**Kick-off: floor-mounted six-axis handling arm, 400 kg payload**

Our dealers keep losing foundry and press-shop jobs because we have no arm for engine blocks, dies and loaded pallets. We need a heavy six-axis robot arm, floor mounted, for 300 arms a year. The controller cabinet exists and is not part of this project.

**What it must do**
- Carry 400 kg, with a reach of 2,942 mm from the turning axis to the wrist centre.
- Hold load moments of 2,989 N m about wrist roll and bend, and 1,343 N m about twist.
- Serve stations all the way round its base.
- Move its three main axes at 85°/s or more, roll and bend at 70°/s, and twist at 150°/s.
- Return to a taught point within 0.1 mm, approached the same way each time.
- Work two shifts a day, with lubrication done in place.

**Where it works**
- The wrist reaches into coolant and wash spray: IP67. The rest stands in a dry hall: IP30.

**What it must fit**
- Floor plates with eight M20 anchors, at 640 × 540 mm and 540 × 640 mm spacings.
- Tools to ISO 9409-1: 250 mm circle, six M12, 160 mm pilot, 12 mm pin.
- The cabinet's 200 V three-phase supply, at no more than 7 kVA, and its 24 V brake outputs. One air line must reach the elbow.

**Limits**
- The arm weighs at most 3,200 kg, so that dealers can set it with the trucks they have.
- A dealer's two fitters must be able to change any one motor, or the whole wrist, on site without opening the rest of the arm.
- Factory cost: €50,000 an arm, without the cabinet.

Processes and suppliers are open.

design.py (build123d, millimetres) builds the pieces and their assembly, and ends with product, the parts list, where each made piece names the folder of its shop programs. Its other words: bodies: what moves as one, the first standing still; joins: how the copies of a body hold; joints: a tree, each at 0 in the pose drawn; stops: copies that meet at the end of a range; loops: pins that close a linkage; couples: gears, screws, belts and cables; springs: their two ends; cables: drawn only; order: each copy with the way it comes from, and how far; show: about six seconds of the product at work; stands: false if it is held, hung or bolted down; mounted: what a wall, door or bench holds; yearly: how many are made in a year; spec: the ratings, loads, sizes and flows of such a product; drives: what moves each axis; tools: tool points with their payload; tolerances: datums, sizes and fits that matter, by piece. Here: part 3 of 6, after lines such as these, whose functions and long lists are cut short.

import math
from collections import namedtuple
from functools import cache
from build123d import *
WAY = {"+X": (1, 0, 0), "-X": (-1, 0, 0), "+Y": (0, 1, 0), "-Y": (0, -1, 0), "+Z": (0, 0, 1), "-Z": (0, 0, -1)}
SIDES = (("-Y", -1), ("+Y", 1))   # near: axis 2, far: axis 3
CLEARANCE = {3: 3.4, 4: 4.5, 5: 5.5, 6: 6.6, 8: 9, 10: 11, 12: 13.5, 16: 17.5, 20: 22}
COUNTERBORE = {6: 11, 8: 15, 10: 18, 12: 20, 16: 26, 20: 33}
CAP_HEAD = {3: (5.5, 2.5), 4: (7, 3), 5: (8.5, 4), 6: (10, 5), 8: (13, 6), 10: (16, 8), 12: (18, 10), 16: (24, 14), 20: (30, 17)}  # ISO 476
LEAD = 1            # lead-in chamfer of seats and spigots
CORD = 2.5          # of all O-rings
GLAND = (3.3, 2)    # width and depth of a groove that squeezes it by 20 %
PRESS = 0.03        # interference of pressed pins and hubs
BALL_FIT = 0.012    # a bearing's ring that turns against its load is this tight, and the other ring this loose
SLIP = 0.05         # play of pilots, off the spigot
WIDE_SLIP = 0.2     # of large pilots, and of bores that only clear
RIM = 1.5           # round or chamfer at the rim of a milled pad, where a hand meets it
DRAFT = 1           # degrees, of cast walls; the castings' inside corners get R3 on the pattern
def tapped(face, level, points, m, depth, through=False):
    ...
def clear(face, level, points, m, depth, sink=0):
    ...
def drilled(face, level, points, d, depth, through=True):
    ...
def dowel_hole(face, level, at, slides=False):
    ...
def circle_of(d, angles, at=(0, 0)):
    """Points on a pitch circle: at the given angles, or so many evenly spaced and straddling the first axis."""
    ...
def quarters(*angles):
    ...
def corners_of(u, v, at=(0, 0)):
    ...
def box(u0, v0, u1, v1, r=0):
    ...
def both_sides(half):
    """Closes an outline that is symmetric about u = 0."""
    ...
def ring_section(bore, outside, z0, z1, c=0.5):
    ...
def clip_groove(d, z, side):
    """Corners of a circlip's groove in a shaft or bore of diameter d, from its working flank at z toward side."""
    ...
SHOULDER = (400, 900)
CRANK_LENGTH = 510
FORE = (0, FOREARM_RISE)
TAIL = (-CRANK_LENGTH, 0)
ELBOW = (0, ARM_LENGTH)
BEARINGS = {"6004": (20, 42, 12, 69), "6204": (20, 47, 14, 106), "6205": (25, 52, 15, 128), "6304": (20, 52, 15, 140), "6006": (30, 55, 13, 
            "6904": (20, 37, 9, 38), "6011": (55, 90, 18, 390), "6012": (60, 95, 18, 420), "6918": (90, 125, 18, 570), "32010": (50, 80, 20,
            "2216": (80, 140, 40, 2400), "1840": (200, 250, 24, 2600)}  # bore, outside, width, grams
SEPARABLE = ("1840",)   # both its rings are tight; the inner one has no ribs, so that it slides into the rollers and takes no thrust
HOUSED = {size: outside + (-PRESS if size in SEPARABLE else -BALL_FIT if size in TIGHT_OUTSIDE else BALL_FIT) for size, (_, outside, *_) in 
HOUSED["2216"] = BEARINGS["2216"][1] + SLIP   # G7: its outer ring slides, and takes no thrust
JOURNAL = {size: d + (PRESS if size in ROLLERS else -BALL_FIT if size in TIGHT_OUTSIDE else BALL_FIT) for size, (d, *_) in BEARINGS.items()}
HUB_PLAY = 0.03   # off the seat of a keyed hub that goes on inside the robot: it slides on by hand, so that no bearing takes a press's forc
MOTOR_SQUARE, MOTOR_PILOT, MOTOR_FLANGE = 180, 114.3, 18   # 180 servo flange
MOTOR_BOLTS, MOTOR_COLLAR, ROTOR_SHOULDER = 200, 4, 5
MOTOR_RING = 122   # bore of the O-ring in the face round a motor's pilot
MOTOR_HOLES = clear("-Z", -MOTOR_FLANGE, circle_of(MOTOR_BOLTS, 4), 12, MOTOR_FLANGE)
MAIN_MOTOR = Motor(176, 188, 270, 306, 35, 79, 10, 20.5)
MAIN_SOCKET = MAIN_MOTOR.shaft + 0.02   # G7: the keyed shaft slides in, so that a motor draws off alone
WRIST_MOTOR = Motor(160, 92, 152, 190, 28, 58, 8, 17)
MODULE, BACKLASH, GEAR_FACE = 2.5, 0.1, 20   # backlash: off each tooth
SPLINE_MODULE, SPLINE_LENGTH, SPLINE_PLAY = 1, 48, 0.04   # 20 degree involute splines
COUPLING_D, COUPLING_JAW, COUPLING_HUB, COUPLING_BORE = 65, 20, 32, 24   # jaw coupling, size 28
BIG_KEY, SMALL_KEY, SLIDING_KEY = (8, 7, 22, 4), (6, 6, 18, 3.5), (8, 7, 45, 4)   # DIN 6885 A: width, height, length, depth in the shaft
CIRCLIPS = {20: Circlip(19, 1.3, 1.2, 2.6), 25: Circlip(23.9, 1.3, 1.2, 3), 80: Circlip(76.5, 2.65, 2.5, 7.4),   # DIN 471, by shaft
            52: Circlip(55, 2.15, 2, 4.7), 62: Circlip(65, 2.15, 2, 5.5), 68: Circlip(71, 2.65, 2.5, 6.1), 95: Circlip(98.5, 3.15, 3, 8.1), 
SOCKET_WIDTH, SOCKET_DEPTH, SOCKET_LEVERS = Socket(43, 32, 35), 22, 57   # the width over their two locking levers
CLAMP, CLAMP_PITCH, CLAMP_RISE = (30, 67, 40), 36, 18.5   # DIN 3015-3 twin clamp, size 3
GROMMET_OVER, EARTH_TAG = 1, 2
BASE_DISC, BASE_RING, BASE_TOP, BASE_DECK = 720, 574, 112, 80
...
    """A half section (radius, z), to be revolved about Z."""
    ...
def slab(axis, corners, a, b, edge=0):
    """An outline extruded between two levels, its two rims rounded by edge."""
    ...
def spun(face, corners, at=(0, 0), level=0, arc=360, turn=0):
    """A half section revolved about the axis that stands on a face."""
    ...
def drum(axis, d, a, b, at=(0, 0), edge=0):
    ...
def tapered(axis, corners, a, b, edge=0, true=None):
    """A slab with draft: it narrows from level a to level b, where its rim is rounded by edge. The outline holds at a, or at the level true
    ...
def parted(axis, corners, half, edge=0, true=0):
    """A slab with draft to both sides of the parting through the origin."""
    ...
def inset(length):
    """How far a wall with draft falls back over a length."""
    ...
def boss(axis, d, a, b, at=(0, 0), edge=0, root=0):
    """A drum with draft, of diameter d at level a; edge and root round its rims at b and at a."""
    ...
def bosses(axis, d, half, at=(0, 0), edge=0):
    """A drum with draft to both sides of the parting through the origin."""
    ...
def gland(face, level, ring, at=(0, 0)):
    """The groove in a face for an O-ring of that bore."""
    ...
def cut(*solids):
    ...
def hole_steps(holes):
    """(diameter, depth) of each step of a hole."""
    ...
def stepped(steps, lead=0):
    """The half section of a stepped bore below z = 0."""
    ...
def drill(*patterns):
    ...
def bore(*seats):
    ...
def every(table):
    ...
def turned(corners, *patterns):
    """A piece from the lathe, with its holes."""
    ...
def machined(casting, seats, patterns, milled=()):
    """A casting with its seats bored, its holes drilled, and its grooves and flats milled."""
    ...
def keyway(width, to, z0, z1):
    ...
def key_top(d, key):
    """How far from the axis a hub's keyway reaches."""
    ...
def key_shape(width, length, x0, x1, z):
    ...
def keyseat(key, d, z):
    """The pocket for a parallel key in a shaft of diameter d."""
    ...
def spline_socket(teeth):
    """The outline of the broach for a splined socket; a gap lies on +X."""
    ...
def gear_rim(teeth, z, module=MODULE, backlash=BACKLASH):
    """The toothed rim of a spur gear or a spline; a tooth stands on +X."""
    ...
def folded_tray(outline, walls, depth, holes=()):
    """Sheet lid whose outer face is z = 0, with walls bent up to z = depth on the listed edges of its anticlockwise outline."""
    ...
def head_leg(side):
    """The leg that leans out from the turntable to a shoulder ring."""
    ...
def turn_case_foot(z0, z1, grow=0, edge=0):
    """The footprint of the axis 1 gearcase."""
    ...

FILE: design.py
@cache
def head_casting():
    """The turntable draws along z; cheeks, stop and yoke stand in cores that draw along y."""
    near, far = BALANCER_Y - YOKE_HALF, BALANCER_Y + YOKE_HALF
    with BuildPart() as part:
        revolve(section(TURNTABLE), Axis.Z)
        add(spun("+Z", RIM_PAD, arc=RIM_PAD_ARC[1] - RIM_PAD_ARC[0], turn=RIM_PAD_ARC[0]))
        add(turn_case_foot(DECK - 10, DECK, 6, RIM))
        add(tapered("Z", STOP_NOSE, LEVER_Z - 4, LEVER_Z + 20))
        for side in (-1, 1):
            add(head_leg(side))
            add(boss("Y", RING, side * CHEEK_IN, side * CHEEK_OUT, SHOULDER, 8, 8))
        add([tapered("Y", lug, -364, -408, 4, -408) for lug in (FRONT_LUG, REAR_LUG, TOP_LUG)])
        add(tapered("Y", [(600, ARM_BUFFERS[0][1]), (668, ARM_BUFFERS[0][1], 3), (646, 830, 20), (585, 800)], -CHEEK_IN - 2, -366))
        add(tapered("Y", [(225, ARM_BUFFERS[1][1]), (155, ARM_BUFFERS[1][1], 3), (165, 960, 10), (200, 915)], -CHEEK_IN - 2, -366))
        add([tapered("Y", BOX_PLATE, -CHEEK_IN, BOX_PLATE_Y), tapered("Y", BOX_PLATE_RIB, BOX_PLATE_Y + 2, BOX_PLATE_Y - 5, 2)])
        add([boss("Y", 21, -404, ZERO_BOSS_Y, ZERO_BOSS, 1), tapered("Y", TOP_LUG_EAR, -366, -406, 2)])
        add(slab("Y", CRANK_STOP, -86, 86))
        add(tapered("Y", YOKE_SIDE, near, near - YOKE_T + 3, 5))
        add(tapered("Y", YOKE_OUTER_SIDE, far, far + YOKE_T - 3, 5))
        add([boss("Y", 120, near - 10, near - YOKE_T, TRUNNION, RIM), boss("Y", 120, far + 10, far + YOKE_T, TRUNNION, RIM)])
        add(slab("Y", box(-300, 474, -140, 520, 14), near - 10, far + 10))
        add(slab("X", [(near - 10, 325), (235, 325), (far, 480), (near - 10, 480)], -240, -200))
        cut(tapered("Y", YOKE_RECESS, near - YOKE_T, near - YOKE_T + 13))
    return part.part


def make_turning_head():
    return machined(head_casting(), every(HEAD_SEATS), every(HEAD_HOLES))


@cache
def turn_case_casting():
    pad, half = TURN_MOTOR_Z - 25, MOTOR_SQUARE / 2
    with BuildPart() as part:
        add(turn_case_foot(DECK, DECK + 16))
        add(spun("+Z", [(0, DECK), (145, DECK), (143, 440, 14), (74, 440, 8), (72, TURN_CASE_TOP, 3), (0, TURN_CASE_TOP)]))
        add(spun("+Z", [(0, DECK), (66, DECK), (64, 436, 10), (0, 436)], IDLER_AT))
        add(spun("+Z", [(0, DECK), (56, DECK), (54, 430, 60), (82, 505, 30), (82, pad + 1), (0, pad + 1)], PINION_AT))
        add(tapered("Z", box(PINION_AT[0] - half, PINION_AT[1] - half, PINION_AT[0] + half, PINION_AT[1] + half, 14), pad, TURN_MOTOR_Z, true=TURN_MOTOR_Z))
        cut(spun("+Z", [(0, DECK), (133, DECK), (131, 426, 8), (60, 426), (58, TURN_CASE_TOP - 22), (0, TURN_CASE_TOP - 22)]), boss("Z", 108, DECK, IDLER_ROOF, IDLER_AT),
            boss("Z", 78, DECK, TURN_CASE_FLOOR, PINION_AT))
        add([boss("Z", d, IDLER_ROOF + 2, TURN_CASE_FLOOR, at) for d, at in ((46, IDLER_AT), (96, PINION_AT))])
        cut(spun("+Z", [(0, TURN_CASE_FLOOR + 21), (38, TURN_CASE_FLOOR + 21), (38, 430), (52, 480), (52, TURN_MOTOR_Z - 12), (0, TURN_MOTOR_Z - 12)], PINION_AT))
    return part.part


def make_axis_1_gearcase():
    return machined(turn_case_casting(), TURN_CASE_SEATS, TURN_CASE_HOLES, [gland("+Z", TURN_MOTOR_Z, MOTOR_RING, PINION_AT)])


@cache
def motor_plate_casting():
    with BuildPart() as part:
        revolve(section([(135, 0), (CASE_FLANGE / 2, 0), (CASE_FLANGE / 2 - inset(PLATE_T), PLATE_T, 2), (153, PLATE_T, 3), (151, 42, 4), (0, 42), (0, 26), (135, 26)]), Axis.Z)
        loft([sketch("Z", 40, PLATE_PAD_OUTLINE), sketch("Z", PLATE_PAD, box(-108, -108, 108, 108, -30))])
        cut(boss("Z", 282, 0, 26))
    return part.part


def make_motor_plate():
    return machined(motor_plate_casting(), PLATE_SEATS, [*PLATE_HOLES, PLATE_JACKS], [gland("+Z", PLATE_PAD, MOTOR_RING)])


def arm_shaft(wall=0):
    """The lower arm's chamfered box section, or with a wall the room in it. Front and back fall away from the parting in their middle."""
    fall, sections = math.tan(math.radians(ARM_CHAMFER)), []
    for z, front, half, nose, heel in ARM_ROWS[2:-1] if wall else ARM_ROWS:
        rear, front, half = ARM_REAR + wall, front - wall, min(half - wall, FORK_IN - 6) if wall and z > 700 else half - wall
        nose, heel = (max(width - wall / 2, 10) for width in (nose, heel))
        flank = [(rear, half - heel * fall), (rear + heel, half), (front - nose, half), (front, half - nose * fall)]
        sections.append(sketch("Z", z, [(rear - inset(half), 0), *((x, -y, ARM_BLEND) for x, y in flank), (front + inset(half), 0), *((x, y, ARM_BLEND) for x, y in flank[::-1])]))
    with BuildPart() as part:
        loft(sections)
    return part.part


def arm_scoop(side):
    with BuildPart() as part:
        extrude(sketch("Y", 0, ARM_SCOOP), FORK_OUT - FORK_IN, (0, side, 0))
        draft(part.faces().sort_by(Axis.Y)[1:-1], Plane((0, 0, 0), z_dir=(0, side, 0)), -SCOOP_LEAN)
        fillet(part.faces().sort_by(Axis((0, 0, 0), (0, side, 0)))[0].edges(), SCOOP_BLEND)
    return part.part.moved(Pos(0, side * SCOOP_START[1], SCOOP_START[0]) * Rot(side * SCOOP_FALL, 0, 0))


@cache
def lower_arm_casting():
    (u, v), (x, z) = ARM_COVER, ARM_HAND
    with BuildPart() as part:
        add(arm_shaft())
        cut(*(arm_scoop(side) for _, side in SIDES))
        add([tapered("Y", ARM_STOP_BOSS, -150, -355, 3), tapered("Y", box(x - u - 2, z - v - 2, x + u + 2, z + v + 2, 10), 108, ARM_HAND_Y)])
        room = arm_shaft(ARM_WALL) & slab("X", both_sides([(PRONG_IN, 170), (PRONG_IN, 230), (300, 230), (300, 940)]), -100, 200)
        cut(room - slab("Y", FOLD_SHELF, -FORK_IN, FORK_IN), slab("Y", box(14, 264, 52, 302, 12), -120, -330))
        cut(tapered("Y", box(x - ARM_WINDOW[0], z - ARM_WINDOW[1], x + ARM_WINDOW[0], z + ARM_WINDOW[1], 20), ARM_HAND_Y, 80))
        add([boss("Y", 40, holes.level - 34 + 16 * k, holes.level, holes.points[0]) for k, holes in enumerate(ARM_CLAMPS)])
        cut(slab("Y", CRANK_GAP, -PRONG_IN, PRONG_IN), slab("Y", FORK_GAP, -FORK_IN, FORK_IN))
        for side in (-1, 1):
            add(boss("Y", PRONG_D, side * PRONG_IN, side * PRONG_OUT, edge=8, root=8))
            add(boss("Y", ELBOW_BOSS, side * FORK_IN, side * FORK_OUT, ELBOW, RIM))
            add(slab("Y", FOLD_LIP, side * 30, side * 90))
        add(slab("Y", box(85, 888, 126, FOLD_SEAT, 2), -84, 84))
        add([boss("Y", ARM_HUB, -PRONG_OUT + 5, NEAR_HUB_Y), boss("Y", ARM_HUB, PRONG_OUT - 5, FAR_HUB_Y, edge=RIM)])
        add([tapered("Y", ARM_LEVER, LEVER_IN, LEVER_OUT, RIM), tapered("Y", ARM_ZERO_TAB, FORK_IN, FORK_IN + 20), tapered("Y", box(-42, 180, -2, 240, 10), -190, -240)])
        cut(boss("Y", 190, NEAR_HUB_Y - 1, -PRONG_OUT), drum("Y", 215, PRONG_IN - 1, FAR_HUB_Y + 1))
    return part.part


def make_lower_arm():
    return machined(lower_arm_casting(), every(ARM_SEATS), [*every(ARM_HOLES), ARM_TOOLING])


WEIGHT_TURN = Rot(0, WEIGHT_TILT, 0)


@cache
def crank_casting():
    (_, low, _), _, (half, high, _), _ = WEIGHT_FLANGE
    with BuildPart() as part:
        add(parted("Y", CRANK_SIDE, CRANK_OUT - 2))
        add(slab("Z", [(x, y) for y, x in both_sides(CRANK_PLAN)], -300, 300), mode=Mode.INTERSECT)
        add(bosses("Y", LINK_PIVOT.cap + 5, CRANK_OUT, TAIL, RIM))
        cut(slab("Z", box(-1000, -CRANK_IN, -335, CRANK_IN, 14), -300, 300), slab("Z", box(-300, -20, -92, 20, 14), -300, 300))
        add(slab("Y", CRANK_WEB, -CRANK_IN - 5, CRANK_IN + 5))
        add([parted("Y", box(WEIGHT_SEAT - 2, low, WEIGHT_SEAT + WEIGHT_FLANGE_T + 2, high, 7), half, 6, half).moved(WEIGHT_TURN),
             *(tapered("Y", CRANK_RIB, side * 70, side * (WEIGHT_SPOT - 2), 4).moved(WEIGHT_TURN) for _, side in SIDES)])
        add(bosses("Y", CRANK_HUB, CRANK_HUB_HALF, edge=RIM))
        add([tapered("Y", box(-262, -20, -205, 20, 8), -40, -66), parted("Y", box(85, -12, CRANK_GATE, 12), 27, true=27)])
        add([tapered("Y", box(-CRANK_LENGTH - 24, 68, -CRANK_LENGTH + 4, CRANK_GREASE[0][0].level, 3), side * CRANK_IN, side * 68) for _, side in SIDES])
        cut(slab("Z", box(WEIGHT_SEAT - 20, -WEIGHT_PAD, WEIGHT_SEAT + 3, WEIGHT_PAD, 3), 0, 500).moved(WEIGHT_TURN))
    return part.part


def make_crank():
    hole, back = spun("+Z", stepped(hole_steps(WEIGHT_SCREWS))), WEIGHT_SCREWS.level
    return machined(crank_casting(), every(CRANK_SEATS), [*every(CRANK_HOLES), CRANK_TOOLING, *(h for way in CRANK_GREASE for h in way)],
                    [*(hole.moved(WEIGHT_TURN * on("+X", back, at)) for at in WEIGHT_BOLTS), *(slab("Y", box(back, 100, back + 20, 400), side * WEIGHT_SPOT, side * 200).moved(WEIGHT_TURN) for _, side in SIDES),
                     slab("X", box(-200, 0, 200, 500), WEIGHT_SEAT - 60, WEIGHT_SEAT).moved(WEIGHT_TURN), slab("Y", box(CRANK_GATE, -20, CRANK_GATE + 5, 20), -30, 30)])


def make_crank_axle():
    return turned(CRANK_AXLE)

def weight_pocket():
    """Its flanks lean together from the mouth, so that the core draws."""
    with BuildPart() as part:
        add(slab("Y", WEIGHT_POCKET, -WEIGHT_POCKET_WIDTH, WEIGHT_POCKET_WIDTH / 2, 6).rotate(Axis((0, 0, WEIGHT_SIDE[-2][1]), (1, 0, 0)), DRAFT))
        split(bisect_by=Plane.XZ, keep=Keep.BOTTOM)
        mirror(about=Plane.XZ)
    return part.part


@cache
def counterweight_casting():
    pocket = weight_pocket()
    with BuildPart() as part:
        add(parted("Y", [(WEIGHT_SEAT + 6 if c[0] == WEIGHT_SEAT else c[0], *c[1:]) for c in WEIGHT_SIDE], WEIGHT_HALF, 18, WEIGHT_HALF))
        add(slab("Z", [(c[1], c[0], *c[2:]) for c in both_sides(WEIGHT_PLAN)], 100, 600), mode=Mode.INTERSECT)
        cut(slab("Y", WEIGHT_CHANNEL, -90, 90))
        with GridLocations(0, WEIGHT_POCKET_WIDTH + WEIGHT_RIB, 1, WEIGHT_POCKETS):
            cut(pocket)
    return part.part


def make_counterweight():
    return machined(counterweight_casting(), [], [WEIGHT_THREADS, *WEIGHT_SIDE_HOLES])


@cache
def link_casting():
    with BuildPart() as part:
        add(parted("Y", LINK_SIDE, LINK_HALF, 4))
        cut(*(slab("Y", box(-150, -80, 100, LINK_STEP), side * (LINK_HALF - 2), side * 60) for side in (-1, 1)))
        add([bosses("Y", LINK_EYE, LINK_EYE_HALF, at) for at in ((0, 0), ELBOW)])
    return part.part


def make_link():
    return machined(link_casting(), LINK_SEATS, [])


@cache
def balancer_casting():
    with BuildPart() as part:
        revolve(section(CAN), Axis.Z)
        add(spun("+Z", CAN_RIB, arc=120, turn=120) + spun("+Z", CAN_RIB, arc=120, turn=-60))
        add([boss("Y", 96, side * CAN_BOSS_IN, side * (CAN_FLAT - 6)) for side in (-1, 1)])
        add([boss("Y", CAN_BOSS, side * (CAN_BOSS_IN + 2), side * CAN_FLAT) for side in (-1, 1)])
        cut(*(drum("Y", CAN_BOSS, side * CAN_FLAT, side * (CAN_FLAT + 5)) for side in (-1, 1)))
    return part.part


def make_balancer_housing():
    return machined(balancer_casting(), [CAN_MOUTH_SEAT, *CAN_SEATS], CAN_HOLES)


@cache
def elbow_housing_casting():
    with BuildPart() as part:
        add(spun("+X", HOUSING_TUBE, FORE))
        add([parted("Y", HOUSING_SIDE, HOUSING_HALF), parted("Y", HOUSING_TAIL, CRANK_OUT - 2), slab("Z", TAIL_PAD, TAIL_BUFFER_Z, -10)])
        add([tapered("Y", box(-292, 100, 218, 136), side * 100, side * ELBOW_PIVOT.middle, 2.5) for side in (-1, 1)])
        add([bosses("Y", LINK_PIVOT.cap + 5, CRANK_OUT, TAIL, RIM), bosses("Y", 124, ELBOW_PIVOT.middle)])
        add([tapered("Y", HOUSING_PAD, -100, -126, 5), boss("Y", 54, -100, -118, (-70, 94), 2)])
        for side in (-1, 1):
            add(tapered("Y", GUSSET, side * GUSSET_Y[0], side * GUSSET_Y[1]))
            add(tapered("Y", [(-322, 124), (-300, 124), (-300, 238), (-322, 206)], side * 60, side * (GUSSET_Y[0] + 4), true=side * GUSSET_Y[0]))
        add([slab("Y", box(ELBOW_BLOCK[0][0] + 2, z, -318, z + ELBOW_LUG, 3), -70, ELBOW_BOX_Y + 8) for z in (SHEET, 95 - SHEET - ELBOW_LUG)])
        add([drum("Z", 30, 340, POST_SEAT, at) for at in POSTS])
        room = slab("Y", HOUSING_ROOM, 20 - HOUSING_HALF, HOUSING_HALF - 20) + slab("Y", CABLE_WAY, -CABLE_WAY_HALF, CABLE_WAY_HALF, 10) - drum("Y", 116, -HOUSING_HALF, HOUSING_HALF)
        cut(spun("+X", [(0, HOUSING_WALL_X), (60, HOUSING_WALL_X, 4), (66, -305, 4), (104, -305, 12), (104, -215, 20), (93, -185, 20), (93, 225, 12), (0, 225)], FORE), room)
        cut(slab("Y", TAIL_GAP, -CRANK_IN, CRANK_IN), drum("Y", HARNESS_HOLE, -30, -100, HARNESS_EXIT))
        cut(tapered("Y", box(AIR_OUTLET[0] - ELBOW_WINDOW[0], AIR_OUTLET[1] - ELBOW_WINDOW[1], AIR_OUTLET[0] + ELBOW_WINDOW[0], AIR_OUTLET[1] + ELBOW_WINDOW[1], 14), HOUSING_HALF, 80))
    return part.part


def make_elbow_housing():
    with BuildPart() as part:
        add(machined(elbow_housing_casting(), every(HOUSING_SEATS), [*every(HOUSING_HOLES), HOUSING_TOOLING]))
        cut(drum("X", CIRCLIPS[95].groove, TUBE_BEARING_X - CIRCLIPS[95].width, TUBE_BEARING_X, FORE))
    return part.part


@cache
def gearcase_casting():
    with BuildPart() as part:
        add(tapered("X", GEARCASE_OUTLINE, WRIST_MOTOR_X, HOUSING_REAR))
        add(spun("+X", GEARCASE_CONE, FORE), mode=Mode.INTERSECT)
        add(tapered("Y", box(-460, 366, -396, 424, 8), -90, GEARCASE_PLUG.level, 2))
        cut(tapered("X", GEARCASE_ROOM, -500, -300, true=-484) & spun("+X", GEARCASE_INNER_CONE, FORE))
    return part.part


def make_wrist_gearcase():
    with BuildPart() as part:
        add(gearcase_casting())
        chamfer(part.faces().sort_by(Axis.X)[0].outer_wire().edges(), RIM)
    return machined(part.part, GEARCASE_SEATS, [*GEARCASE_HOLES, GEARCASE_PLUG, GEARCASE_OUTLET, GEARCASE_TOOLING, CLIP_THREAD],
                    [gland("-X", WRIST_MOTOR_X, MOTOR_RING, at) for at in WRIST_MOTORS.values()])


def pocketed_tube(profile, pocket, pads=()):
    """A forearm casting: a tube with four pockets for its flange screws."""
    with BuildPart() as part:
        revolve(section(profile), Axis.Z)
        cut(*(spun("+Z", pocket, arc=62, turn=a) for a in quarters(14)))
        if pads:
            add(list(pads))
    return part.part


def nose_pads():
    return [*(boss("Y", 25, 88, NOSE_MARKS[0].level, at, 2) for at in NOSE_PADS), parted("Y", box(NOSE_MARKS[1].level, 456, -120, 482, 3), 30),
            *(boss("Y", 23, math.copysign(118, way[0].level), way[0].level, way[0].points[0], 2) for way in NOSE_GREASE)]


def make_forearm_tube():
    return machined(pocketed_tube(FOREARM_TUBE, TUBE_POCKET), [], [TUBE_SCREWS, TUBE_THREADS, *TUBE_DOWELS])


def make_forearm_nose():
    return machined(pocketed_tube(FOREARM_NOSE, NOSE_POCKET, nose_pads()), [], [NOSE_SCREWS, NOSE_THREADS, NOSE_DOWEL, *NOSE_MARKS, *(h for way in NOSE_GREASE for h in way)])


@cache
def wrist_body_casting():
    with BuildPart() as part:
        add(spun("+X", NECK))
        add(spun("+Y", WRIST_HUB_PROFILE))
        add(parted("Z", box(-198, BODY_MARKS.level, -176, -48, 3), 30))
        cut(drum("X", 85.5, NECK_X - 6, 0), drum("Y", 87, -WRIST_HUB_HALF, 45))
    return part.part


def make_wrist_body():
    return machined(wrist_body_casting(), [NECK_SEAT, *BODY_SEATS], [*BODY_HOLES, NECK_SCREWS, NECK_DOWEL_HOLE, BODY_MARKS, *BODY_OUTLET],
                    [gland(face, side * WRIST_HUB_HALF, HUB_RINGS[face]) for face, side in SIDES])


@cache
def tilt_housing_casting():
    with BuildPart() as part:
        add(tapered("Y", TILT_CHEEK, TILT_IN, TILT_FAR, RIM, TILT_FAR))
        cut(drum("X", 238, TILT_FACE, 260))
        add([spun("+X", TILT_NOSE), spun("+Y", TILT_BOSS, CROSS_SHAFT_2)])
        add(spun("-Y", [(0, TILT_IN), (TILT_RING / 2, TILT_IN, 12), (TILT_RING / 2 - inset(TILT_NEAR - TILT_IN), TILT_NEAR, RIM), (0, TILT_NEAR)]))
        add([tapered("Y", TILT_BRIDGE, -TILT_IN - 2, -TILT_NEAR + 6, 5), tapered("Y", TILT_PAD, -TILT_NEAR + 8, TILT_PAD_Y)])
        cut(spun("+X", TILT_CHAMBER) & slab("Y", box(90, -100, 230, 100), -100, 45), drum("X", 164, 186, 220), drum("Y", CARTRIDGE_PILOT + 1, 12, 45, CROSS_SHAFT_2))
    return part.part


def make_tilt_housing():
    return machined(tilt_housing_casting(), every(TILT_SEATS), every(TILT_HOLES), [drum("Y", CIRCLIPS[125].groove, TILT_CLIP_Y, TILT_CLIP_Y + CIRCLIPS[125].width)])


def wrist_cover_casting(profile=WRIST_COVER):
    with BuildPart() as part:
        revolve(section(profile), Axis.Z)
        add(boss("Z", 30, 48, WRIST_COVER_PLUG.level, WRIST_COVER_PLUG_AT))
    return part.part


def make_wrist_cover():
    return machined(wrist_cover_casting(), [], [WRIST_COVER_SCREWS, WRIST_COVER_PLUG, WRIST_COVER_JACKS])


def make_drive_hub():
    return turned(DRIVE_HUB, HUB_SCREWS, HUB_THREADS, HUB_DOWEL_HOLE)


# ================================================================ turned, milled and sheet pieces
def panel_blank():
    with BuildSketch() as blank:
        add(sketch("Z", 0, PANEL_OUTLINE))
        for socket, at, turn in SOCKETS:
            with Locations(at):
                RectangleRounded(socket.cut, SOCKET_WIDTH.cut, 3, turn, mode=Mode.SUBTRACT)
    return blank.sketch


def make_connector_panel():
    with BuildPart() as part:
        extrude(panel_blank(), PANEL_T, WAY["+Z"])
        drill(PANEL_HOLES, *PANEL_THREADS)
    return part.part


def flat_piece(outline, thickness, *patterns):
    """A piece from sheet, with its holes."""
    with BuildPart() as part:
        extrude(sketch("Z", 0, outline), thickness, WAY["+Z"])
        drill(*patterns)
    return part.part


def make_battery_hatch():
    return flat_piece(HATCH_OUTLINE, PANEL_T, HATCH_HOLES, HATCH_THREADS)


def make_zero_pointer():
    return flat_piece(POINTER, POINTER_T, POINTER_HOLES)


ARM_COVER_OUTLINE, ELBOW_COVER_OUTLINE = (box(-u, -v, u, v, 8) for u, v in (ARM_COVER, ELBOW_COVER))


def make_arm_cover():
    return flat_piece(ARM_COVER_OUTLINE, ARM_COVER_HOLES.depth, ARM_COVER_HOLES)


def make_elbow_cover():
    return flat_piece(ELBOW_COVER_OUTLINE, PANEL_T, ELBOW_COVER_HOLES, AIR_THREAD)


def make_battery_board():
    with BuildPart() as part:
        with BuildSketch():
            RectangleRounded(*BOARD_SIZE, 2)
            with Locations(*BOARD_BOLTS):
                Circle(1.6, mode=Mode.SUBTRACT)
            with Locations(*CELL_PEGS):
                Circle(1.3, mode=Mode.SUBTRACT)
        extrude(amount=BOARD_T)
    return part.part


def make_stop_lever():
    with BuildPart() as part:
        extrude(sketch("Z", 0, LEVER_OUTLINE), LEVER_T, WAY["+Z"])
        add(drum("Z", LEVER_HUB, 0, LEVER_T))
        fillet([edge for edge in part.edges().filter_by(Axis.Z) if abs(edge.center().Y) > 1 and math.hypot(edge.center().X, edge.center().Y) < LEVER_HUB / 2 + 1], 5)
        Hole(LEVER_BORE / 2)
        drill(LEVER_THREAD)
    return part.part


def make_lever_spring():
    return turned(box(LEVER_SPRING_D / 2 - LEVER_SPRING_WIRE, 0, LEVER_SPRING_D / 2, LEVER_SPRING_FITTED))


def make_lever_pin():
    return turned(LEVER_PIN)


def make_cable_tube():
    return turned(CABLE_TUBE, CABLE_TUBE_HOLES)


def spur_gear(profile, teeth, z0, face=GEAR_FACE, slot=None, holes=()):
    """A turned blank with hobbed teeth; slot is its keyway."""
    with BuildPart() as part:
        revolve(section(profile), Axis.Z)
        if slot:
            cut(keyway(*slot))
        drill(*holes)
        cut(turned(box(MODULE * (teeth / 2 - 1.25) - 1, z0, MODULE * teeth, z0 + face)))
        extrude(gear_rim(teeth, z0), face, WAY["+Z"])
    return part.part


def make_centre_gear():
    return spur_gear(CENTRE_GEAR, TURN_TEETH[2], 0, TURN_GEAR_FACE, holes=[CENTRE_GEAR_HOLES])


def make_idler():
    return spur_gear(IDLER, TURN_TEETH[1], 0, TURN_GEAR_FACE)


def make_idler_pin():
    return turned(IDLER_PIN)


def make_axis_1_pinion():
    return machined(spur_gear(TURN_PINION, TURN_TEETH[0], 0, TURN_GEAR_FACE), [], [PINION_THREAD], [keyseat(BIG_KEY, COUPLING_BORE, PINION_KEY)])


# the lids are drawn from outside, so their second coordinate runs downward
HEAD_BOX_OUTLINE, HEAD_BOX_WALLS = [(x - HEAD_BOX[0][0], HEAD_BOX[0][1] - z) for x, z in reversed(HEAD_BOX)], (0, 3, 5)
HEAD_BOX_HOLES = clear("-Z", 0, [(x - HEAD_BOX[0][0], HEAD_BOX[0][1] - z) for x, z in HEAD_BOX_BOLTS], 6, SHEET)
ELBOW_BOX_OUTLINE, ELBOW_BOX_WALLS, ELBOW_BOX_DEPTH = [(x, -z) for x, z in reversed(ELBOW_BOX)], (0, 1, 2), -ELBOW_BOX_Y - CRANK_OUT
ELBOW_BOX_HOLES = [clear("-Y", -ELBOW_BOX[2][1], [(x, y - ELBOW_BOX_Y) for x, y in ELBOW_BOX_TOP], 5, SHEET), clear("+Y", 0, [(x, y - ELBOW_BOX_Y) for x, y in ELBOW_BOX_UNDER], 5, SHEET)]
GUARD_WALLS, GUARD_HOLES = (2,), clear("-Z", 0, GUARD_BOLTS, 5, SHEET)


def make_head_box():
    return folded_tray(HEAD_BOX_OUTLINE, HEAD_BOX_WALLS, HEAD_BOX_DEPTH, [HEAD_BOX_HOLES])


def make_elbow_box():
    return folded_tray(ELBOW_BOX_OUTLINE, ELBOW_BOX_WALLS, ELBOW_BOX_DEPTH, ELBOW_BOX_HOLES)


def make_plug_guard():
    return folded_tray(GUARD_OUTLINE, GUARD_WALLS, GUARD_DEPTH, [GUARD_HOLES])

def pin_profile(pivot, near):
    """Shank, collar with a cone that opens the seal's lip, and journal; the near pin is bored for the tie screw."""
    (d, _, width, _), begin = BEARINGS[pivot.bearing], bearing_level(pivot)
    shank, journal, hole = (d - PRESS) / 2, JOURNAL[pivot.bearing] / 2, CLEARANCE[TIE_THREAD.size] / 2
    outside = [(shank, PIN_END, -1.5), (shank, pivot.middle), (pivot.collar / 2 - 1.5, pivot.middle), (pivot.collar / 2, pivot.middle + 4), (pivot.collar / 2, begin, -LEAD), (journal, begin), (journal, begin + width, -1.5)]
    return outside + ([(15, begin + width, -LEAD), (15, TIE_SEAT), (hole, TIE_SEAT), (hole, PIN_END)] if near else [(0, begin + width), (0, PIN_END)])


def cap_profile(pivot):
    r = (BEARINGS[pivot.bearing][1] - WIDE_SLIP) / 2
    return [(0, -3), (round(r) - 6, -3), (round(r) - 6, -CAP_SPIGOT), (r, -CAP_SPIGOT, -LEAD), (r, 0), (pivot.cap / 2, 0, -0.5), (pivot.cap / 2, pivot.cap_t, -2), (0, pivot.cap_t)]


def cap_holes(pivot):
    """Four screws, and two threads to jack the cap off."""
    return [clear("+Z", pivot.cap_t, circle_of(pivot.circle, 4), pivot.screw, pivot.cap_t, 5), tapped("+Z", pivot.cap_t, circle_of(pivot.circle, pivot.jacks), pivot.screw, pivot.cap_t, True)]


def make_near_elbow_pin():
    return turned(pin_profile(ELBOW_PIVOT, True))


def make_far_elbow_pin():
    return turned(pin_profile(ELBOW_PIVOT, False), TIE_THREAD)


def make_elbow_cap():
    return turned(cap_profile(ELBOW_PIVOT), *cap_holes(ELBOW_PIVOT))


def make_near_link_pin():
    return turned(pin_profile(LINK_PIVOT, True))


def make_far_link_pin():
    return turned(pin_profile(LINK_PIVOT, False), TIE_THREAD)


def make_link_cap():
    return turned(cap_profile(LINK_PIVOT), *cap_holes(LINK_PIVOT), LINK_CAP_PLUG)


def make_balancer_cap():
    return turned(CAN_CAP, CAN_CAP_HOLES, CAN_CAP_JACKS, *CAP_GREASE)


def make_balancer_lid():
    with BuildPart() as part:
        with BuildSketch():
            Circle(CAN_LID_D / 2)
        extrude(amount=CAN_LID_HOLES.depth)
        drill(CAN_LID_HOLES)
    return part.part


def make_rod_guide():
    return turned(GUIDE, GUIDE_HOLE)


def make_balancer_rod():
    return turned(ROD)


def make_spring_plate():
    return turned(SPRING_PLATE)


def make_rod_eye():
    with BuildPart() as part:
        extrude(sketch("Y", -EYE_HALF, EYE_OUTLINE), 2 * EYE_HALF, WAY["+Y"])
        bore(EYE_SEAT)
        cut(drum("Z", ROD_THREAD, -EYE_NECK, 0), drum("Y", CIRCLIPS[62].groove, EYE_BEARING.outer_width / 2, EYE_BEARING.outer_width / 2 + CIRCLIPS[62].width))
    return part.part


def coil_spring(which):
    spring = SPRINGS[which]
    return turned(box(spring.outside / 2 - spring.wire, 0, spring.outside / 2, SPRING_FITTED[which]))


def make_outer_spring():
    return coil_spring("outer")


def make_inner_spring():
    return coil_spring("inner")


def make_trunnion_pin():
    return turned(TRUNNION_PIN, TRUNNION_PIN_HOLES)


def make_rod_pin():
    return turned(ROD_PIN)


def make_post():
    return turned(POST, POST_THREAD)


def shaft_outline(axis):
    """From rear to front: the seats of wheel and bearing, the guide rings' grooves, then a spline, or the seat of seal and reducer."""
    s, (size, begin) = SHAFTS[axis], SHAFT_BEARINGS[axis]
    seat, journal, stock, step = (s.seat - HUB_PLAY) / 2, JOURNAL[size] / 2, s.stock / 2, SHAFT_STEPS[axis]
    corners = [(seat, s.rear, stock - SHAFT_CHAMFER - seat), (seat, begin), (journal, begin), (journal, step), (stock, step)]
    for x in s.rings:
        corners += [(stock, x - 0.2), (s.seat / 2, x - 0.2), (s.seat / 2, x + GUIDE_RING + 0.2), (stock, x + GUIDE_RING + 0.2)]
    if s.teeth:
        return corners + [(stock, s.front, -SHAFT_CHAMFER)]
    step = s.front - s.front_seat
    return corners + [(stock, step), (seat, step), (seat, s.front, stock - SHAFT_CHAMFER - seat)]


def shaft_keys(axis):
    s = SHAFTS[axis]
    return [(s.key, s.key_at)] + [(SLIDING_KEY, SLIDING_KEY_AT)] * (not s.teeth)


def drive_shaft(axis, *holes):
    s = SHAFTS[axis]
    with BuildPart() as part:
        revolve(section([(s.bore / 2, s.rear), *shaft_outline(axis), (s.bore / 2, s.front)]), Axis.Z)
        cut(*(keyseat(key, s.seat, z) for key, z in shaft_keys(axis)))
        drill(*holes)
        if s.teeth:   # the hob runs out 10 into the free bar behind the spline; drawn square
            start, root = s.front - SPLINE_LENGTH, SPLINE_MODULE * (s.teeth / 2 - 1.25)
            cut(turned(box(root - 1, start, s.stock, s.front)) - Solid.extrude(gear_rim(s.teeth, start, SPLINE_MODULE, SPLINE_PLAY), (0, 0, SPLINE_LENGTH)))
    return part.part


def make_outer_tube():
    return drive_shaft(4)


def make_middle_tube():
    return drive_shaft(5)


def make_inner_shaft():
    return drive_shaft(6, WHEEL_THREAD)


def stub_shaft(axis, profile):
    """A splined socket for the drive shaft at its rear, a keyseat for the mitre gear at its front."""
    with BuildPart() as part:
        revolve(section(profile), Axis.Z)
        cut(slab("Z", spline_socket(SHAFTS[axis].teeth), *STUB_SPLINES[axis]), keyseat(SHAFTS[axis].key, SHAFTS[axis].seat, STUB_KEYS[axis]))
    return part.part


def make_axis_5_stub():
    return stub_shaft(5, OUTER_STUB)


def make_axis_6_stub():
    return stub_shaft(6, INNER_STUB)


def wheel_profile(axis):
    """Hub, teeth and nose; inside, the seats of the next shaft's bearing and seal, or the recess for the end washer."""
    (_, _, teeth, z), hub, front = WRIST_TRAINS[axis], WHEEL_HUBS[axis], SHAFT_BEARINGS[axis][1]
    tip, inside, r, nose = MODULE * (teeth + 2) / 2, SHAFTS[axis].seat / 2, hub.d / 2, WHEEL_SEALS[axis][0] / 2
    corners = [(r, hub.rear, -0.5), (r, z), (tip, z), (tip, z + GEAR_FACE), (r, z + GEAR_FACE), (r, hub.neck), (nose, hub.neck), (nose, front - 4), (nose - 1.5, front), (inside, front, -0.3)]
    if axis + 1 not in SHAFTS:
        return corners + [(inside, WHEEL_SEAT), (WHEEL_WASHER[1] / 2 + 1, WHEEL_SEAT), (WHEEL_WASHER[1] / 2 + 1, hub.rear, -0.5)]
    (size, x), (_, seal, width) = SHAFT_BEARINGS[axis + 1], WHEEL_SEALS[axis + 1]
    outside, floor = HOUSED[size], x + BEARINGS[size][2]
    return corners + [(inside, floor), (outside / 2, floor), *clip_groove(outside, x, -1), (outside / 2, hub.rear + width), (seal / 2, hub.rear + width), (seal / 2, hub.rear, -0.5)]


def wheel_slot(axis):
    return SHAFTS[axis].key[0], key_top(SHAFTS[axis].seat, SHAFTS[axis].key), WHEEL_HUBS[axis].rear, SHAFT_BEARINGS[axis][1]


def wrist_wheel(axis):
    return spur_gear(wheel_profile(axis), WRIST_TRAINS[axis][2], WRIST_TRAINS[axis][3], slot=wheel_slot(axis), holes=[SET_SCREWS[axis]] if axis in SET_SCREWS else ())


def pinion_profile(axis):
    """From the motor's flange; the end screw's washer bears at PINION_SEAT."""
    z, tip = WRIST_TRAINS[axis][3] - WRIST_MOTOR_X, MODULE * (WRIST_TRAINS[axis][1] + 2) / 2
    inside, hub = WRIST_MOTOR.shaft / 2, PINION_HUB / 2
    corners = [(inside, ROTOR_SHOULDER, -0.5), (hub, ROTOR_SHOULDER, -1), (hub, z), (tip, z), (tip, z + GEAR_FACE)]
    if z + GEAR_FACE < PINION_SEAT:
        return corners + [(hub, z + GEAR_FACE), (hub, PINION_SEAT, -1), (inside, PINION_SEAT)]
    return corners + [(21, z + GEAR_FACE, -0.5), (21, PINION_SEAT), (inside, PINION_SEAT)]


PINION_SLOT = (WRIST_MOTOR.key, WRIST_MOTOR.key_top + 0.3, ROTOR_SHOULDER, PINION_SEAT)


def wrist_pinion(axis):
    return spur_gear(pinion_profile(axis), WRIST_TRAINS[axis][1], WRIST_TRAINS[axis][3] - WRIST_MOTOR_X, slot=PINION_SLOT)


def make_axis_4_wheel():
    return wrist_wheel(4)


def make_axis_5_wheel():
    return wrist_wheel(5)


def make_axis_6_wheel():
    return wrist_wheel(6)


def make_axis_4_pinion():
    return wrist_pinion(4)


def make_axis_5_pinion():
    return wrist_pinion(5)


def make_axis_6_pinion():
    return wrist_pinion(6)


def make_wrist_adapter():
    flat = slab("Z", box(-150, -60, -ADAPTER_FLAT, 60), ADAPTER_T / 2, ADAPTER_T)
    return machined(turned(ADAPTER), [], [ADAPTER_SCREWS, ADAPTER_THREADS, ADAPTER_TOOLING, *ADAPTER_DOWELS, ADAPTER_ZERO], [flat])


def make_cartridge():
    return turned(CARTRIDGE, CARTRIDGE_SCREWS)


def make_cross_shaft():
    with BuildPart() as part:
        revolve(section(CROSS_SHAFT), Axis.Z)
        cut(*(keyseat(SMALL_KEY, 20, z) for z in CROSS_KEYS))
    return part.part


CROSS_GEAR_SLOT = (SMALL_KEY[0], key_top(20, SMALL_KEY), GEAR_SHIM, 6 + GEAR_FACE)


def make_cross_gear():
    return spur_gear(CROSS_GEAR, CROSS_TEETH, 6, slot=CROSS_GEAR_SLOT, holes=[CROSS_GEAR_JACKS])


def make_gear_cover():
    with BuildPart() as part:
        add(flat_piece(TILT_CHEEK, GEAR_COVER_T, GEAR_COVER_SCREWS))
        chamfer(part.faces().sort_by(Axis.Z)[-1].outer_wire().edges(), LEAD)
    return part.part


def make_gear_gasket():
    with BuildPart() as part:
        extrude(sketch("Z", 0, TILT_CHEEK), GASKET_T, WAY["+Z"])
        with BuildSketch(), Locations((0, 0), CROSS_SHAFT_2):
            Circle(GEAR_POCKET / 2)
        extrude(amount=GASKET_T, mode=Mode.SUBTRACT)
        drill(clear("+Z", GASKET_T, GEAR_COVER_BOLTS, 6, GASKET_T))
    return part.part


def make_tool_flange():
    return turned(TOOL_FLANGE, *FLANGE_HOLES, FLANGE_ZERO)


# ================================================================ bought parts
GAP = 0.1   # between the fixed and the moving part of a bought unit
TURN_CARRIER_THREADS = tapped("+Z", TURN_TOP, TURN_CARRIER_BOLTS, 16, 30)
TURN_INPUT_THREADS = tapped("+Z", TURN_GEAR_Z + 4, CENTRE_GEAR_BOLTS, 8, 18)
TURN_CASE_HOLES_THROUGH = clear("+Z", TURN_FLANGE_TOP, TURN_CASE_BOLTS, 12, TURN_FLANGE_TOP - BASE_TOP)
ROLL_THREADS = tapped("+Z", ROLL_OUT, ROLL_CARRIER_BOLTS, 12, 26)
TWIST_THREADS = tapped("+Z", TWIST_OUT, TWIST_CARRIER_BOLTS, 12, 25)
ROTOR_THREAD = tapped("+Z", WRIST_MOTOR.shaft_length, [(0, 0)], 10, 20)
CLAMP_HOLE = clear("+Z", CLAMP[2], [(0, 0)], 8, CLAMP[2])
GUARD_THREADS = tapped("-Z", -MAIN_MOTOR.brake, GUARD_BOLTS, 5, 10)


def spigot(d):
    return (d - (SLIP if d < 200 or d == TURN_PILOT else WIDE_SLIP)) / 2   # the pilot of axis 1 also centres a gear


def make_axis_1_reducer_case():
    r, low = spigot(TURN_SPIGOT), BASE_DECK + 4
    return turned([(200 + GAP, low), (r, low, -LEAD), (r, BASE_TOP), (285, BASE_TOP), (285, TURN_FLANGE_TOP, -2), (r, TURN_FLANGE_TOP), (r, 272), (200 + GAP, 272)], TURN_CASE_HOLES_THROUGH)


def make_axis_1_reducer_output():
    r, low = spigot(TURN_PILOT), BASE_DECK + 4
    return turned([(TURN_HOLLOW / 2, low), (200, low), (200, 286), (r, 286), (r, TURN_TOP, -LEAD), (TURN_HOLLOW / 2, TURN_TOP)], TURN_CARRIER_THREADS)


def make_axis_1_reducer_input():
    r = TURN_HOLLOW / 2 - GAP
    return turned([(54, 200), (r, 200), (r, TURN_TOP), (spigot(150), TURN_TOP), (spigot(150), TURN_GEAR_Z + 4, -LEAD), (54, TURN_GEAR_Z + 4)], TURN_INPUT_THREADS)


def make_shoulder_reducer_case():
    inside, seat, top = SHOULDER_CARRIER / 2 + GAP, RING_SEAT - CARRIER_Y, PLATE_Y - CARRIER_Y
    return turned([(inside, 14), (spigot(SHOULDER_SPIGOT), 14, -LEAD), (spigot(SHOULDER_SPIGOT), seat), (CASE_FLANGE / 2, seat), (CASE_FLANGE / 2, top), ((CASE_PILOT - SLIP) / 2, top),
                   ((CASE_PILOT - SLIP) / 2, top + 11, -LEAD), (inside, top + 11)], clear("+Z", top, PLATE_SCREWS.points, 12, CASE_FLANGE_T))


def make_shoulder_reducer_output():
    r, top = spigot(SHOULDER_CARRIER), SHOULDER_CARRIER_HOLES.level
    return machined(turned([(0, 0), (r, 0, -LEAD), (r, top), (30, top), (30, 20), (0, 20)]), [], [SHOULDER_CARRIER_HOLES], [gland("-Z", 0, ring) for ring in CARRIER_RINGS.values()])


def make_shoulder_reducer_input():
    top, r = PLATE_Y + PLATE_PAD - CARRIER_Y - ROTOR_SHOULDER, MAIN_SOCKET / 2
    with BuildPart() as part:
        revolve(section([(0, 20 + GAP), (20, 20 + GAP), (20, 64), (30 - GAP, 64), (30 - GAP, top), (r, top, -LEAD), (r, top - 80), (0, top - 80)]), Axis.Z)
        cut(keyway(MAIN_MOTOR.key, MAIN_MOTOR.key_top + 0.3, top - 72, top))
    return part.part


def make_axis_4_reducer_case():
    r = spigot(ROLL_SPIGOT)
    return turned([(100 + GAP, -34), (r, -34, -LEAD), (r, 0), (145, 0), (145, ROLL_FLANGE, -2), (122, ROLL_FLANGE), (122, ROLL_OUT - 5, -2), (100 + GAP, ROLL_OUT - 5)], ROLL_CASE_HOLES)


def make_axis_4_reducer_output():
    return turned([(39 + GAP, -34), (spigot(200), -34), (spigot(200), ROLL_OUT, -LEAD), (26, ROLL_OUT), (26, 34), (45 + GAP, 34), (45 + GAP, 20 - GAP), (39 + GAP, 20 - GAP)], ROLL_THREADS, dowel_hole("+Z", ROLL_OUT, ROLL_DOWEL, True))


def make_axis_4_reducer_input():
    tube = SHAFTS[4]
    with BuildPart() as part:
        revolve(section([(tube.seat / 2, -63, -LEAD), (39, -63), (39, 20), (45, 20), (45, 34 - GAP), (tube.bore / 2, 34 - GAP), (tube.bore / 2, -4), (tube.seat / 2, -4)]), Axis.Z)
        cut(keyway(tube.key[0], key_top(tube.seat, tube.key), -63, -4))
    return part.part


def make_axis_5_reducer_case():
    r, seat, top = spigot(BEND_SPIGOT), TILT_NEAR - WRIST_HUB_HALF, BEND_CASE_HOLES.level
    return turned([(90 + GAP, 10), (r, 10, -LEAD), (r, seat), (BEND_FLANGE / 2, seat), (BEND_FLANGE / 2, top, -LEAD), (98, top), (98, top + 10, -2), (24 + GAP, top + 10), (24 + GAP, top + 4), (90 + GAP, top + 4)],
                  BEND_CASE_HOLES, drilled("+Z", top + 10, BEND_CARRIER_BOLTS, COUNTERBORE[16], 6))


def make_axis_5_reducer_output():
    top = BEND_CARRIER_HOLES.level
    return turned([(33, -5), (spigot(92), -5, -LEAD), (spigot(92), 0), (90, 0), (90, top), (24 + GAP, top), (24 + GAP, 17), (33, 17)], BEND_CARRIER_HOLES)


def input_key(mitre):
    """From a mitre gear's back to the middle of its key, on a reducer."""
    return mitre.key[2] / 2 + 2


def keyed_input(mitre, back, top, r, fit=BALL_FIT):
    """A reducer's input shaft, with a seat and keyseat for a mitre gear whose back lies at z = back, and for its shims."""
    length, seat, toe = mitre.key[2], mitre.bore + fit, back - mitre.back + mitre.front - GEAR_SHIM
    end, groove = (toe - CLIP_LAND, clip_groove(seat, toe, -1)[::-1]) if mitre.bore in CIRCLIPS else (back - length - 14, [])
    with BuildPart() as part:
        revolve(section([(0, end), (seat / 2, end, -0.5), *groove, (seat / 2, back + GEAR_SHIM), (r, back + GEAR_SHIM), (r, top), (0, top)]), Axis.Z)
        cut(keyseat(mitre.key, mitre.bore, back - input_key(mitre)))
    return part.part


def make_axis_5_reducer_input():
    return keyed_input(BIG_MITRE, BIG_MITRE.back - WRIST_HUB_HALF, BEND_CASE_HOLES.level + 10, 24)


def make_axis_6_reducer_case():
    r = spigot(TWIST_SPIGOT)
    with BuildPart() as part:
        revolve(section([(12 + GAP, -20), (r, -20, -LEAD), (r, 0), (115, 0), (115, TWIST_OUT - 6, -2), (80 + GAP, TWIST_OUT - 6), (80 + GAP, -14), (12 + GAP, -14)]), Axis.Z)
        cut(*(drum("Z", 17, TWIST_CASE_HOLES.level, TWIST_OUT, at) for at in TWIST_CASE_BOLTS))
        cut(spun("+Z", box(104, TWIST_CASE_HOLES.level, 120, TWIST_CASE_HOLES.level + 11)))
        drill(TWIST_CASE_HOLES)
    return part.part


def make_axis_6_reducer_output():
    return turned([(12 + GAP, -13), (spigot(160), -13), (spigot(160), TWIST_OUT, -LEAD), (0, TWIST_OUT), (0, 30), (12 + GAP, 30)], TWIST_THREADS)


def make_axis_6_reducer_input():
    return keyed_input(SMALL_MITRE, CROSS_SHAFT_2[0] + SMALL_MITRE.back - TILT_FACE, 28, 12, -HUB_PLAY)   # its gear slides on by hand, and a circlip holds it


def motor_frame(m):
    """Flange and stator pack; the shaft points to +z."""
    half, square = m.body / 2, MOTOR_SQUARE / 2
    with BuildPart() as part:
        add(slab("Z", box(-square, -square, square, square, -9), -MOTOR_FLANGE, 0))
        add(drum("Z", MOTOR_PILOT - SLIP, 0, MOTOR_COLLAR))
        add(slab("Z", box(-half, -half, half, half, -(2 * half - 126)), -m.stator, -MOTOR_FLANGE))
        add([slab("Z", box(half - 14, s * 44 - 9, half + 2, s * 44 + 9, 3), -m.stator, -MOTOR_FLANGE).rotate(Axis.Z, a) for s in (-1, 1) for a in quarters(0)])
        cut(drum("Z", 112, -m.stator, -14), drum("Z", 40 + 2 * GAP, -14, MOTOR_COLLAR))
        drill(MOTOR_HOLES)
    return part.part


def motor_rotor(m, *holes):
    with BuildPart() as part:
        revolve(section([(0, -m.brake), (12.5, -m.brake), (12.5, 8 - m.stator), (55, 8 - m.stator), (55, -20), (20, -20), (20, ROTOR_SHOULDER), (m.shaft / 2, ROTOR_SHOULDER),
                         (m.shaft / 2, m.shaft_length, -LEAD), (0, m.shaft_length)]), Axis.Z)
        add(key_shape(m.key, m.shaft_length - 22, m.shaft / 2 - 4, m.key_top, m.shaft_length / 2 + 3))
        drill(*holes)
    return part.part


def motor_brake(m, *holes):
    """The finned brake housing, with the power and brake socket on +y."""
    r = m.body / 2 - 4
    with BuildPart() as part:
        revolve(section([(12.5 + GAP, -m.brake), (r, -m.brake, 6), (r, -m.stator), (12.5 + GAP, -m.stator)]), Axis.Z)
        add([drum("Z", 20, 8 - m.brake, -m.stator, at, 2) for at in circle_of(2 * r - 6, quarters(28))])
        add(slab("Y", box(-27, 6 - m.brake, 27, 60 - m.brake, 6), r - 12, r + 16, 2))
        add(drum("Y", 36, r + 10, r + 34, (0, 33 - m.brake), 3))
        cut(*(slab("Z", box(s * 48, y - 1.5, s * 100, y + 1.5), -m.brake, 4 - m.brake) for s in (-1, 1) for y in range(-48, 49, 8)))
        cut(*(slab("Z", box(x - 1.5, -100, x + 1.5, -52), -m.brake, 4 - m.brake) for x in range(-24, 25, 8)))
        add([drum("Z", 9, 3 - m.brake, 8 - m.brake, at, -0.5) for at in circle_of(2 * r - 6, quarters(28))])
        add([drum("Y", 7, r + 14, r + 19, at, -0.5) for at in corners_of(20, 20, (0, 33 - m.brake))])
        drill(*holes)
    return part.part


def motor_encoder(m):
    with BuildPart() as part:
        revolve(section([(0, -m.encoder), (42, -m.encoder, 14), (44, -m.brake), (36, -m.brake), (36, -m.brake - 10), (0, -m.brake - 10)]), Axis.Z)
        add(drum("Y", 22, 38, 58, (0, -m.brake - 16), 2))
        add([drum("Z", 6, -m.encoder - 2, 4 - m.encoder, at, -0.5) for at in circle_of(52, 4)])
        add([drum("Z", 11, -m.brake - 8, -m.brake, at, 1) for at in circle_of(90, 4)])
    return part.part

def bearing_ring(size, inner):
    """The outer ring is drawn with its rolling elements, which run in the inner ring's raceway."""
    d, outside, width, _ = BEARINGS[size]
    r, play = round(d + (0.42 if size.startswith("3") else 0.32) * (outside - d)) / 2, 0 if inner else GAP / 2
    if inner and size in SEPARABLE:
        return turned(ring_section(d, 2 * (r - 1.5), 0, width, LEAD))
    near = width / 4 + play
    far = width - near
    race = [(r + play, 0), (r + play, near), (r + play - 1.5, near), (r + play - 1.5, far), (r + play, far), (r + play, width)]
    return turned(race + ([(d / 2, width), (d / 2, 0)] if inner else [(outside / 2, width, -0.3), (outside / 2, 0, -0.3)]))


def spherical_ring(inner):
    """A ring of the eye's bearing, about its middle."""
    with BuildPart() as part:
        if inner:
            Sphere(EYE_BEARING.ball / 2)
            add(turned(ring_section(EYE_BEARING.bore, EYE_BEARING.outside, -EYE_BEARING.inner_width / 2, EYE_BEARING.inner_width / 2)), mode=Mode.INTERSECT)
        else:
            add(drum("Z", EYE_BEARING.outside, -EYE_BEARING.outer_width / 2, EYE_BEARING.outer_width / 2, edge=-0.5))
            Sphere((EYE_BEARING.ball + SLIP) / 2, mode=Mode.SUBTRACT)
    return part.part


def lip_seal(d, outside, width):
    """Its back is at z = 0; the lip is drawn a little into the shaft."""
    a, b = d / 2 - 0.1, outside / 2
    return turned([(a + 1, 0), (b, 0, -0.5), (b, width), (b - 2, width), (b - 2, 2), (a + 3, 2), (a + 2, width - 2), (a, width - 2), (a, width - 4)])


def face_ring(bore):
    """An O-ring in its groove, under the face z = 0."""
    with BuildPart() as part:
        Torus((bore + CORD) / 2, CORD / 2)
    return Pos(0, 0, -GLAND[1] / 2) * part.part


def o_ring(seat):
    """Lies in the chamfer at the mouth of a seat of that diameter."""
    return face_ring(o_ring_bore(seat))


def o_ring_bore(seat):
    return round(seat - 0.4, 1)


@cache
def cap_screw(m, length):
    head, key = CAP_HEAD[m]
    with BuildPart() as part:
        revolve(section([(0, -length), (m / 2, -length, -min(0.6, 0.12 * m)), (m / 2, 0), (head / 2, 0), (head / 2, m, -0.1 * m), (0, m)]), Axis.Z)
        with BuildSketch(Plane.XY.offset(m)):
            RegularPolygon(key / 2, 6, major_radius=False)
        extrude(amount=-0.55 * m, mode=Mode.SUBTRACT)
    return part.part


@cache
def set_screw(m, length):
    with BuildPart() as part:
        revolve(section([(0, -length), (m / 2, -length, -0.6), (m / 2, 0), (0, 0)]), Axis.Z)
        with BuildSketch():
            RegularPolygon(m / 4, 6, major_radius=False)
        extrude(amount=-0.39 * m, mode=Mode.SUBTRACT)
    return part.part


def split_ring(bore, outside, length, gap):
    """Open toward -x, opposite the keys."""
    with BuildPart() as part:
        revolve(section(box(bore / 2, 0, outside / 2, length)), Axis.Z)
        cut(slab("Z", box(-outside, -gap / 2, 0, gap / 2), 0, length))
    return part.part


def circlip(d):
    """As it sits in its groove, with its working face at z = 0."""
    clip = CIRCLIPS[d]
    edges = (clip.groove, clip.groove + math.copysign(2 * clip.rim, d - clip.groove))
    return split_ring(*sorted(edges), clip.thickness, d / 5)


def guide_ring(axis):
    return split_ring(SHAFTS[axis].stock - 1, SHAFTS[axis - 1].bore - GUIDE_RING_PLAY, GUIDE_RING, 2)


def abutment_ring(axis):
    s, (outside, width) = SHAFTS[axis], ABUTMENTS[axis]
    return turned(box((s.seat + SLIP) / 2, SHAFT_STEPS[axis] - width, outside / 2, SHAFT_STEPS[axis]))


def end_washer(bore, outside, thickness):
    return turned(box(bore / 2, 0, outside / 2, thickness))


def gear_shim(name):
    return end_washer(*MITRE_SHIMS[name], GEAR_SHIM)


def pivot_shim(pivot):
    outside = BEARINGS[pivot.bearing][1]
    return turned(box(outside / 2 - 5, 0, (outside - WIDE_SLIP) / 2, PIVOT_SHIM))


def twin_clamp(*cables):
    """The cables run along x, the first on the side of -y."""
    length, width, height = CLAMP
    with BuildPart() as part:
        extrude(sketch("Z", 0, box(-length / 2, -width / 2, length / 2, width / 2, 3)), height, WAY["+Z"])
        cut(*(drum("X", d, -length, length, (side * CLAMP_PITCH / 2, CLAMP_RISE)) for d, side in zip(cables, (-1, 1))))
        drill(CLAMP_HOLE)
    return part.part


def grommet(hole, length, cables):
    """A rubber plug for a hole of that diameter; cables gives the place and diameter of each."""
    with BuildPart() as part:
        add(drum("Z", hole + GROMMET_OVER, 0, length, edge=-2))
        cut(*(drum("Z", d, 0, length, at) for at, d in cables))
    return part.part


def coupling_hub(bore, slot, z0, z1, jaws, turn, *holes):
    """One half of the jaw coupling, in the frame of motor 1's rotor; slot is its keyway, and its four jaws begin at z = jaws."""
    with BuildPart() as part:
        revolve(section(ring_section(bore, COUPLING_D, z0, z1)), Axis.Z)
        cut(keyway(*slot, z0, z1))
        add([spun("+Z", box(22, jaws, COUPLING_D / 2 - 0.5, jaws + COUPLING_JAW - 1), arc=30, turn=a - 15) for a in quarters(turn)])
        drill(*holes)
    return part.part


def make_spider():
    z = MAIN_MOTOR.shaft_length
    with BuildPart() as part:
        revolve(section(box(15, z + 0.5, 21.5, z + COUPLING_JAW - 0.5)), Axis.Z)
        add([spun("+Z", box(21, z + 0.5, COUPLING_D / 2 - 1, z + COUPLING_JAW - 0.5), arc=15, turn=a) for a in quarters(15, 60)])
    return part.part


def hexagon(across, z0, z1):
    return slab("Z", circle_of(across / math.cos(math.radians(30)), 6), z0, z1)


def make_rod_nut():
    with BuildPart() as part:
        add(hexagon(46, 0, 24))
        cut(drum("Z", ROD_THREAD, 0, 24))
    return part.part


def spacer_pillar(across, length, m, stud, depth):
    with BuildPart() as part:
        add([hexagon(across, 0, length), drum("Z", m, -stud, 0)])
        cut(drum("Z", m, length - depth, length))
    return part.part
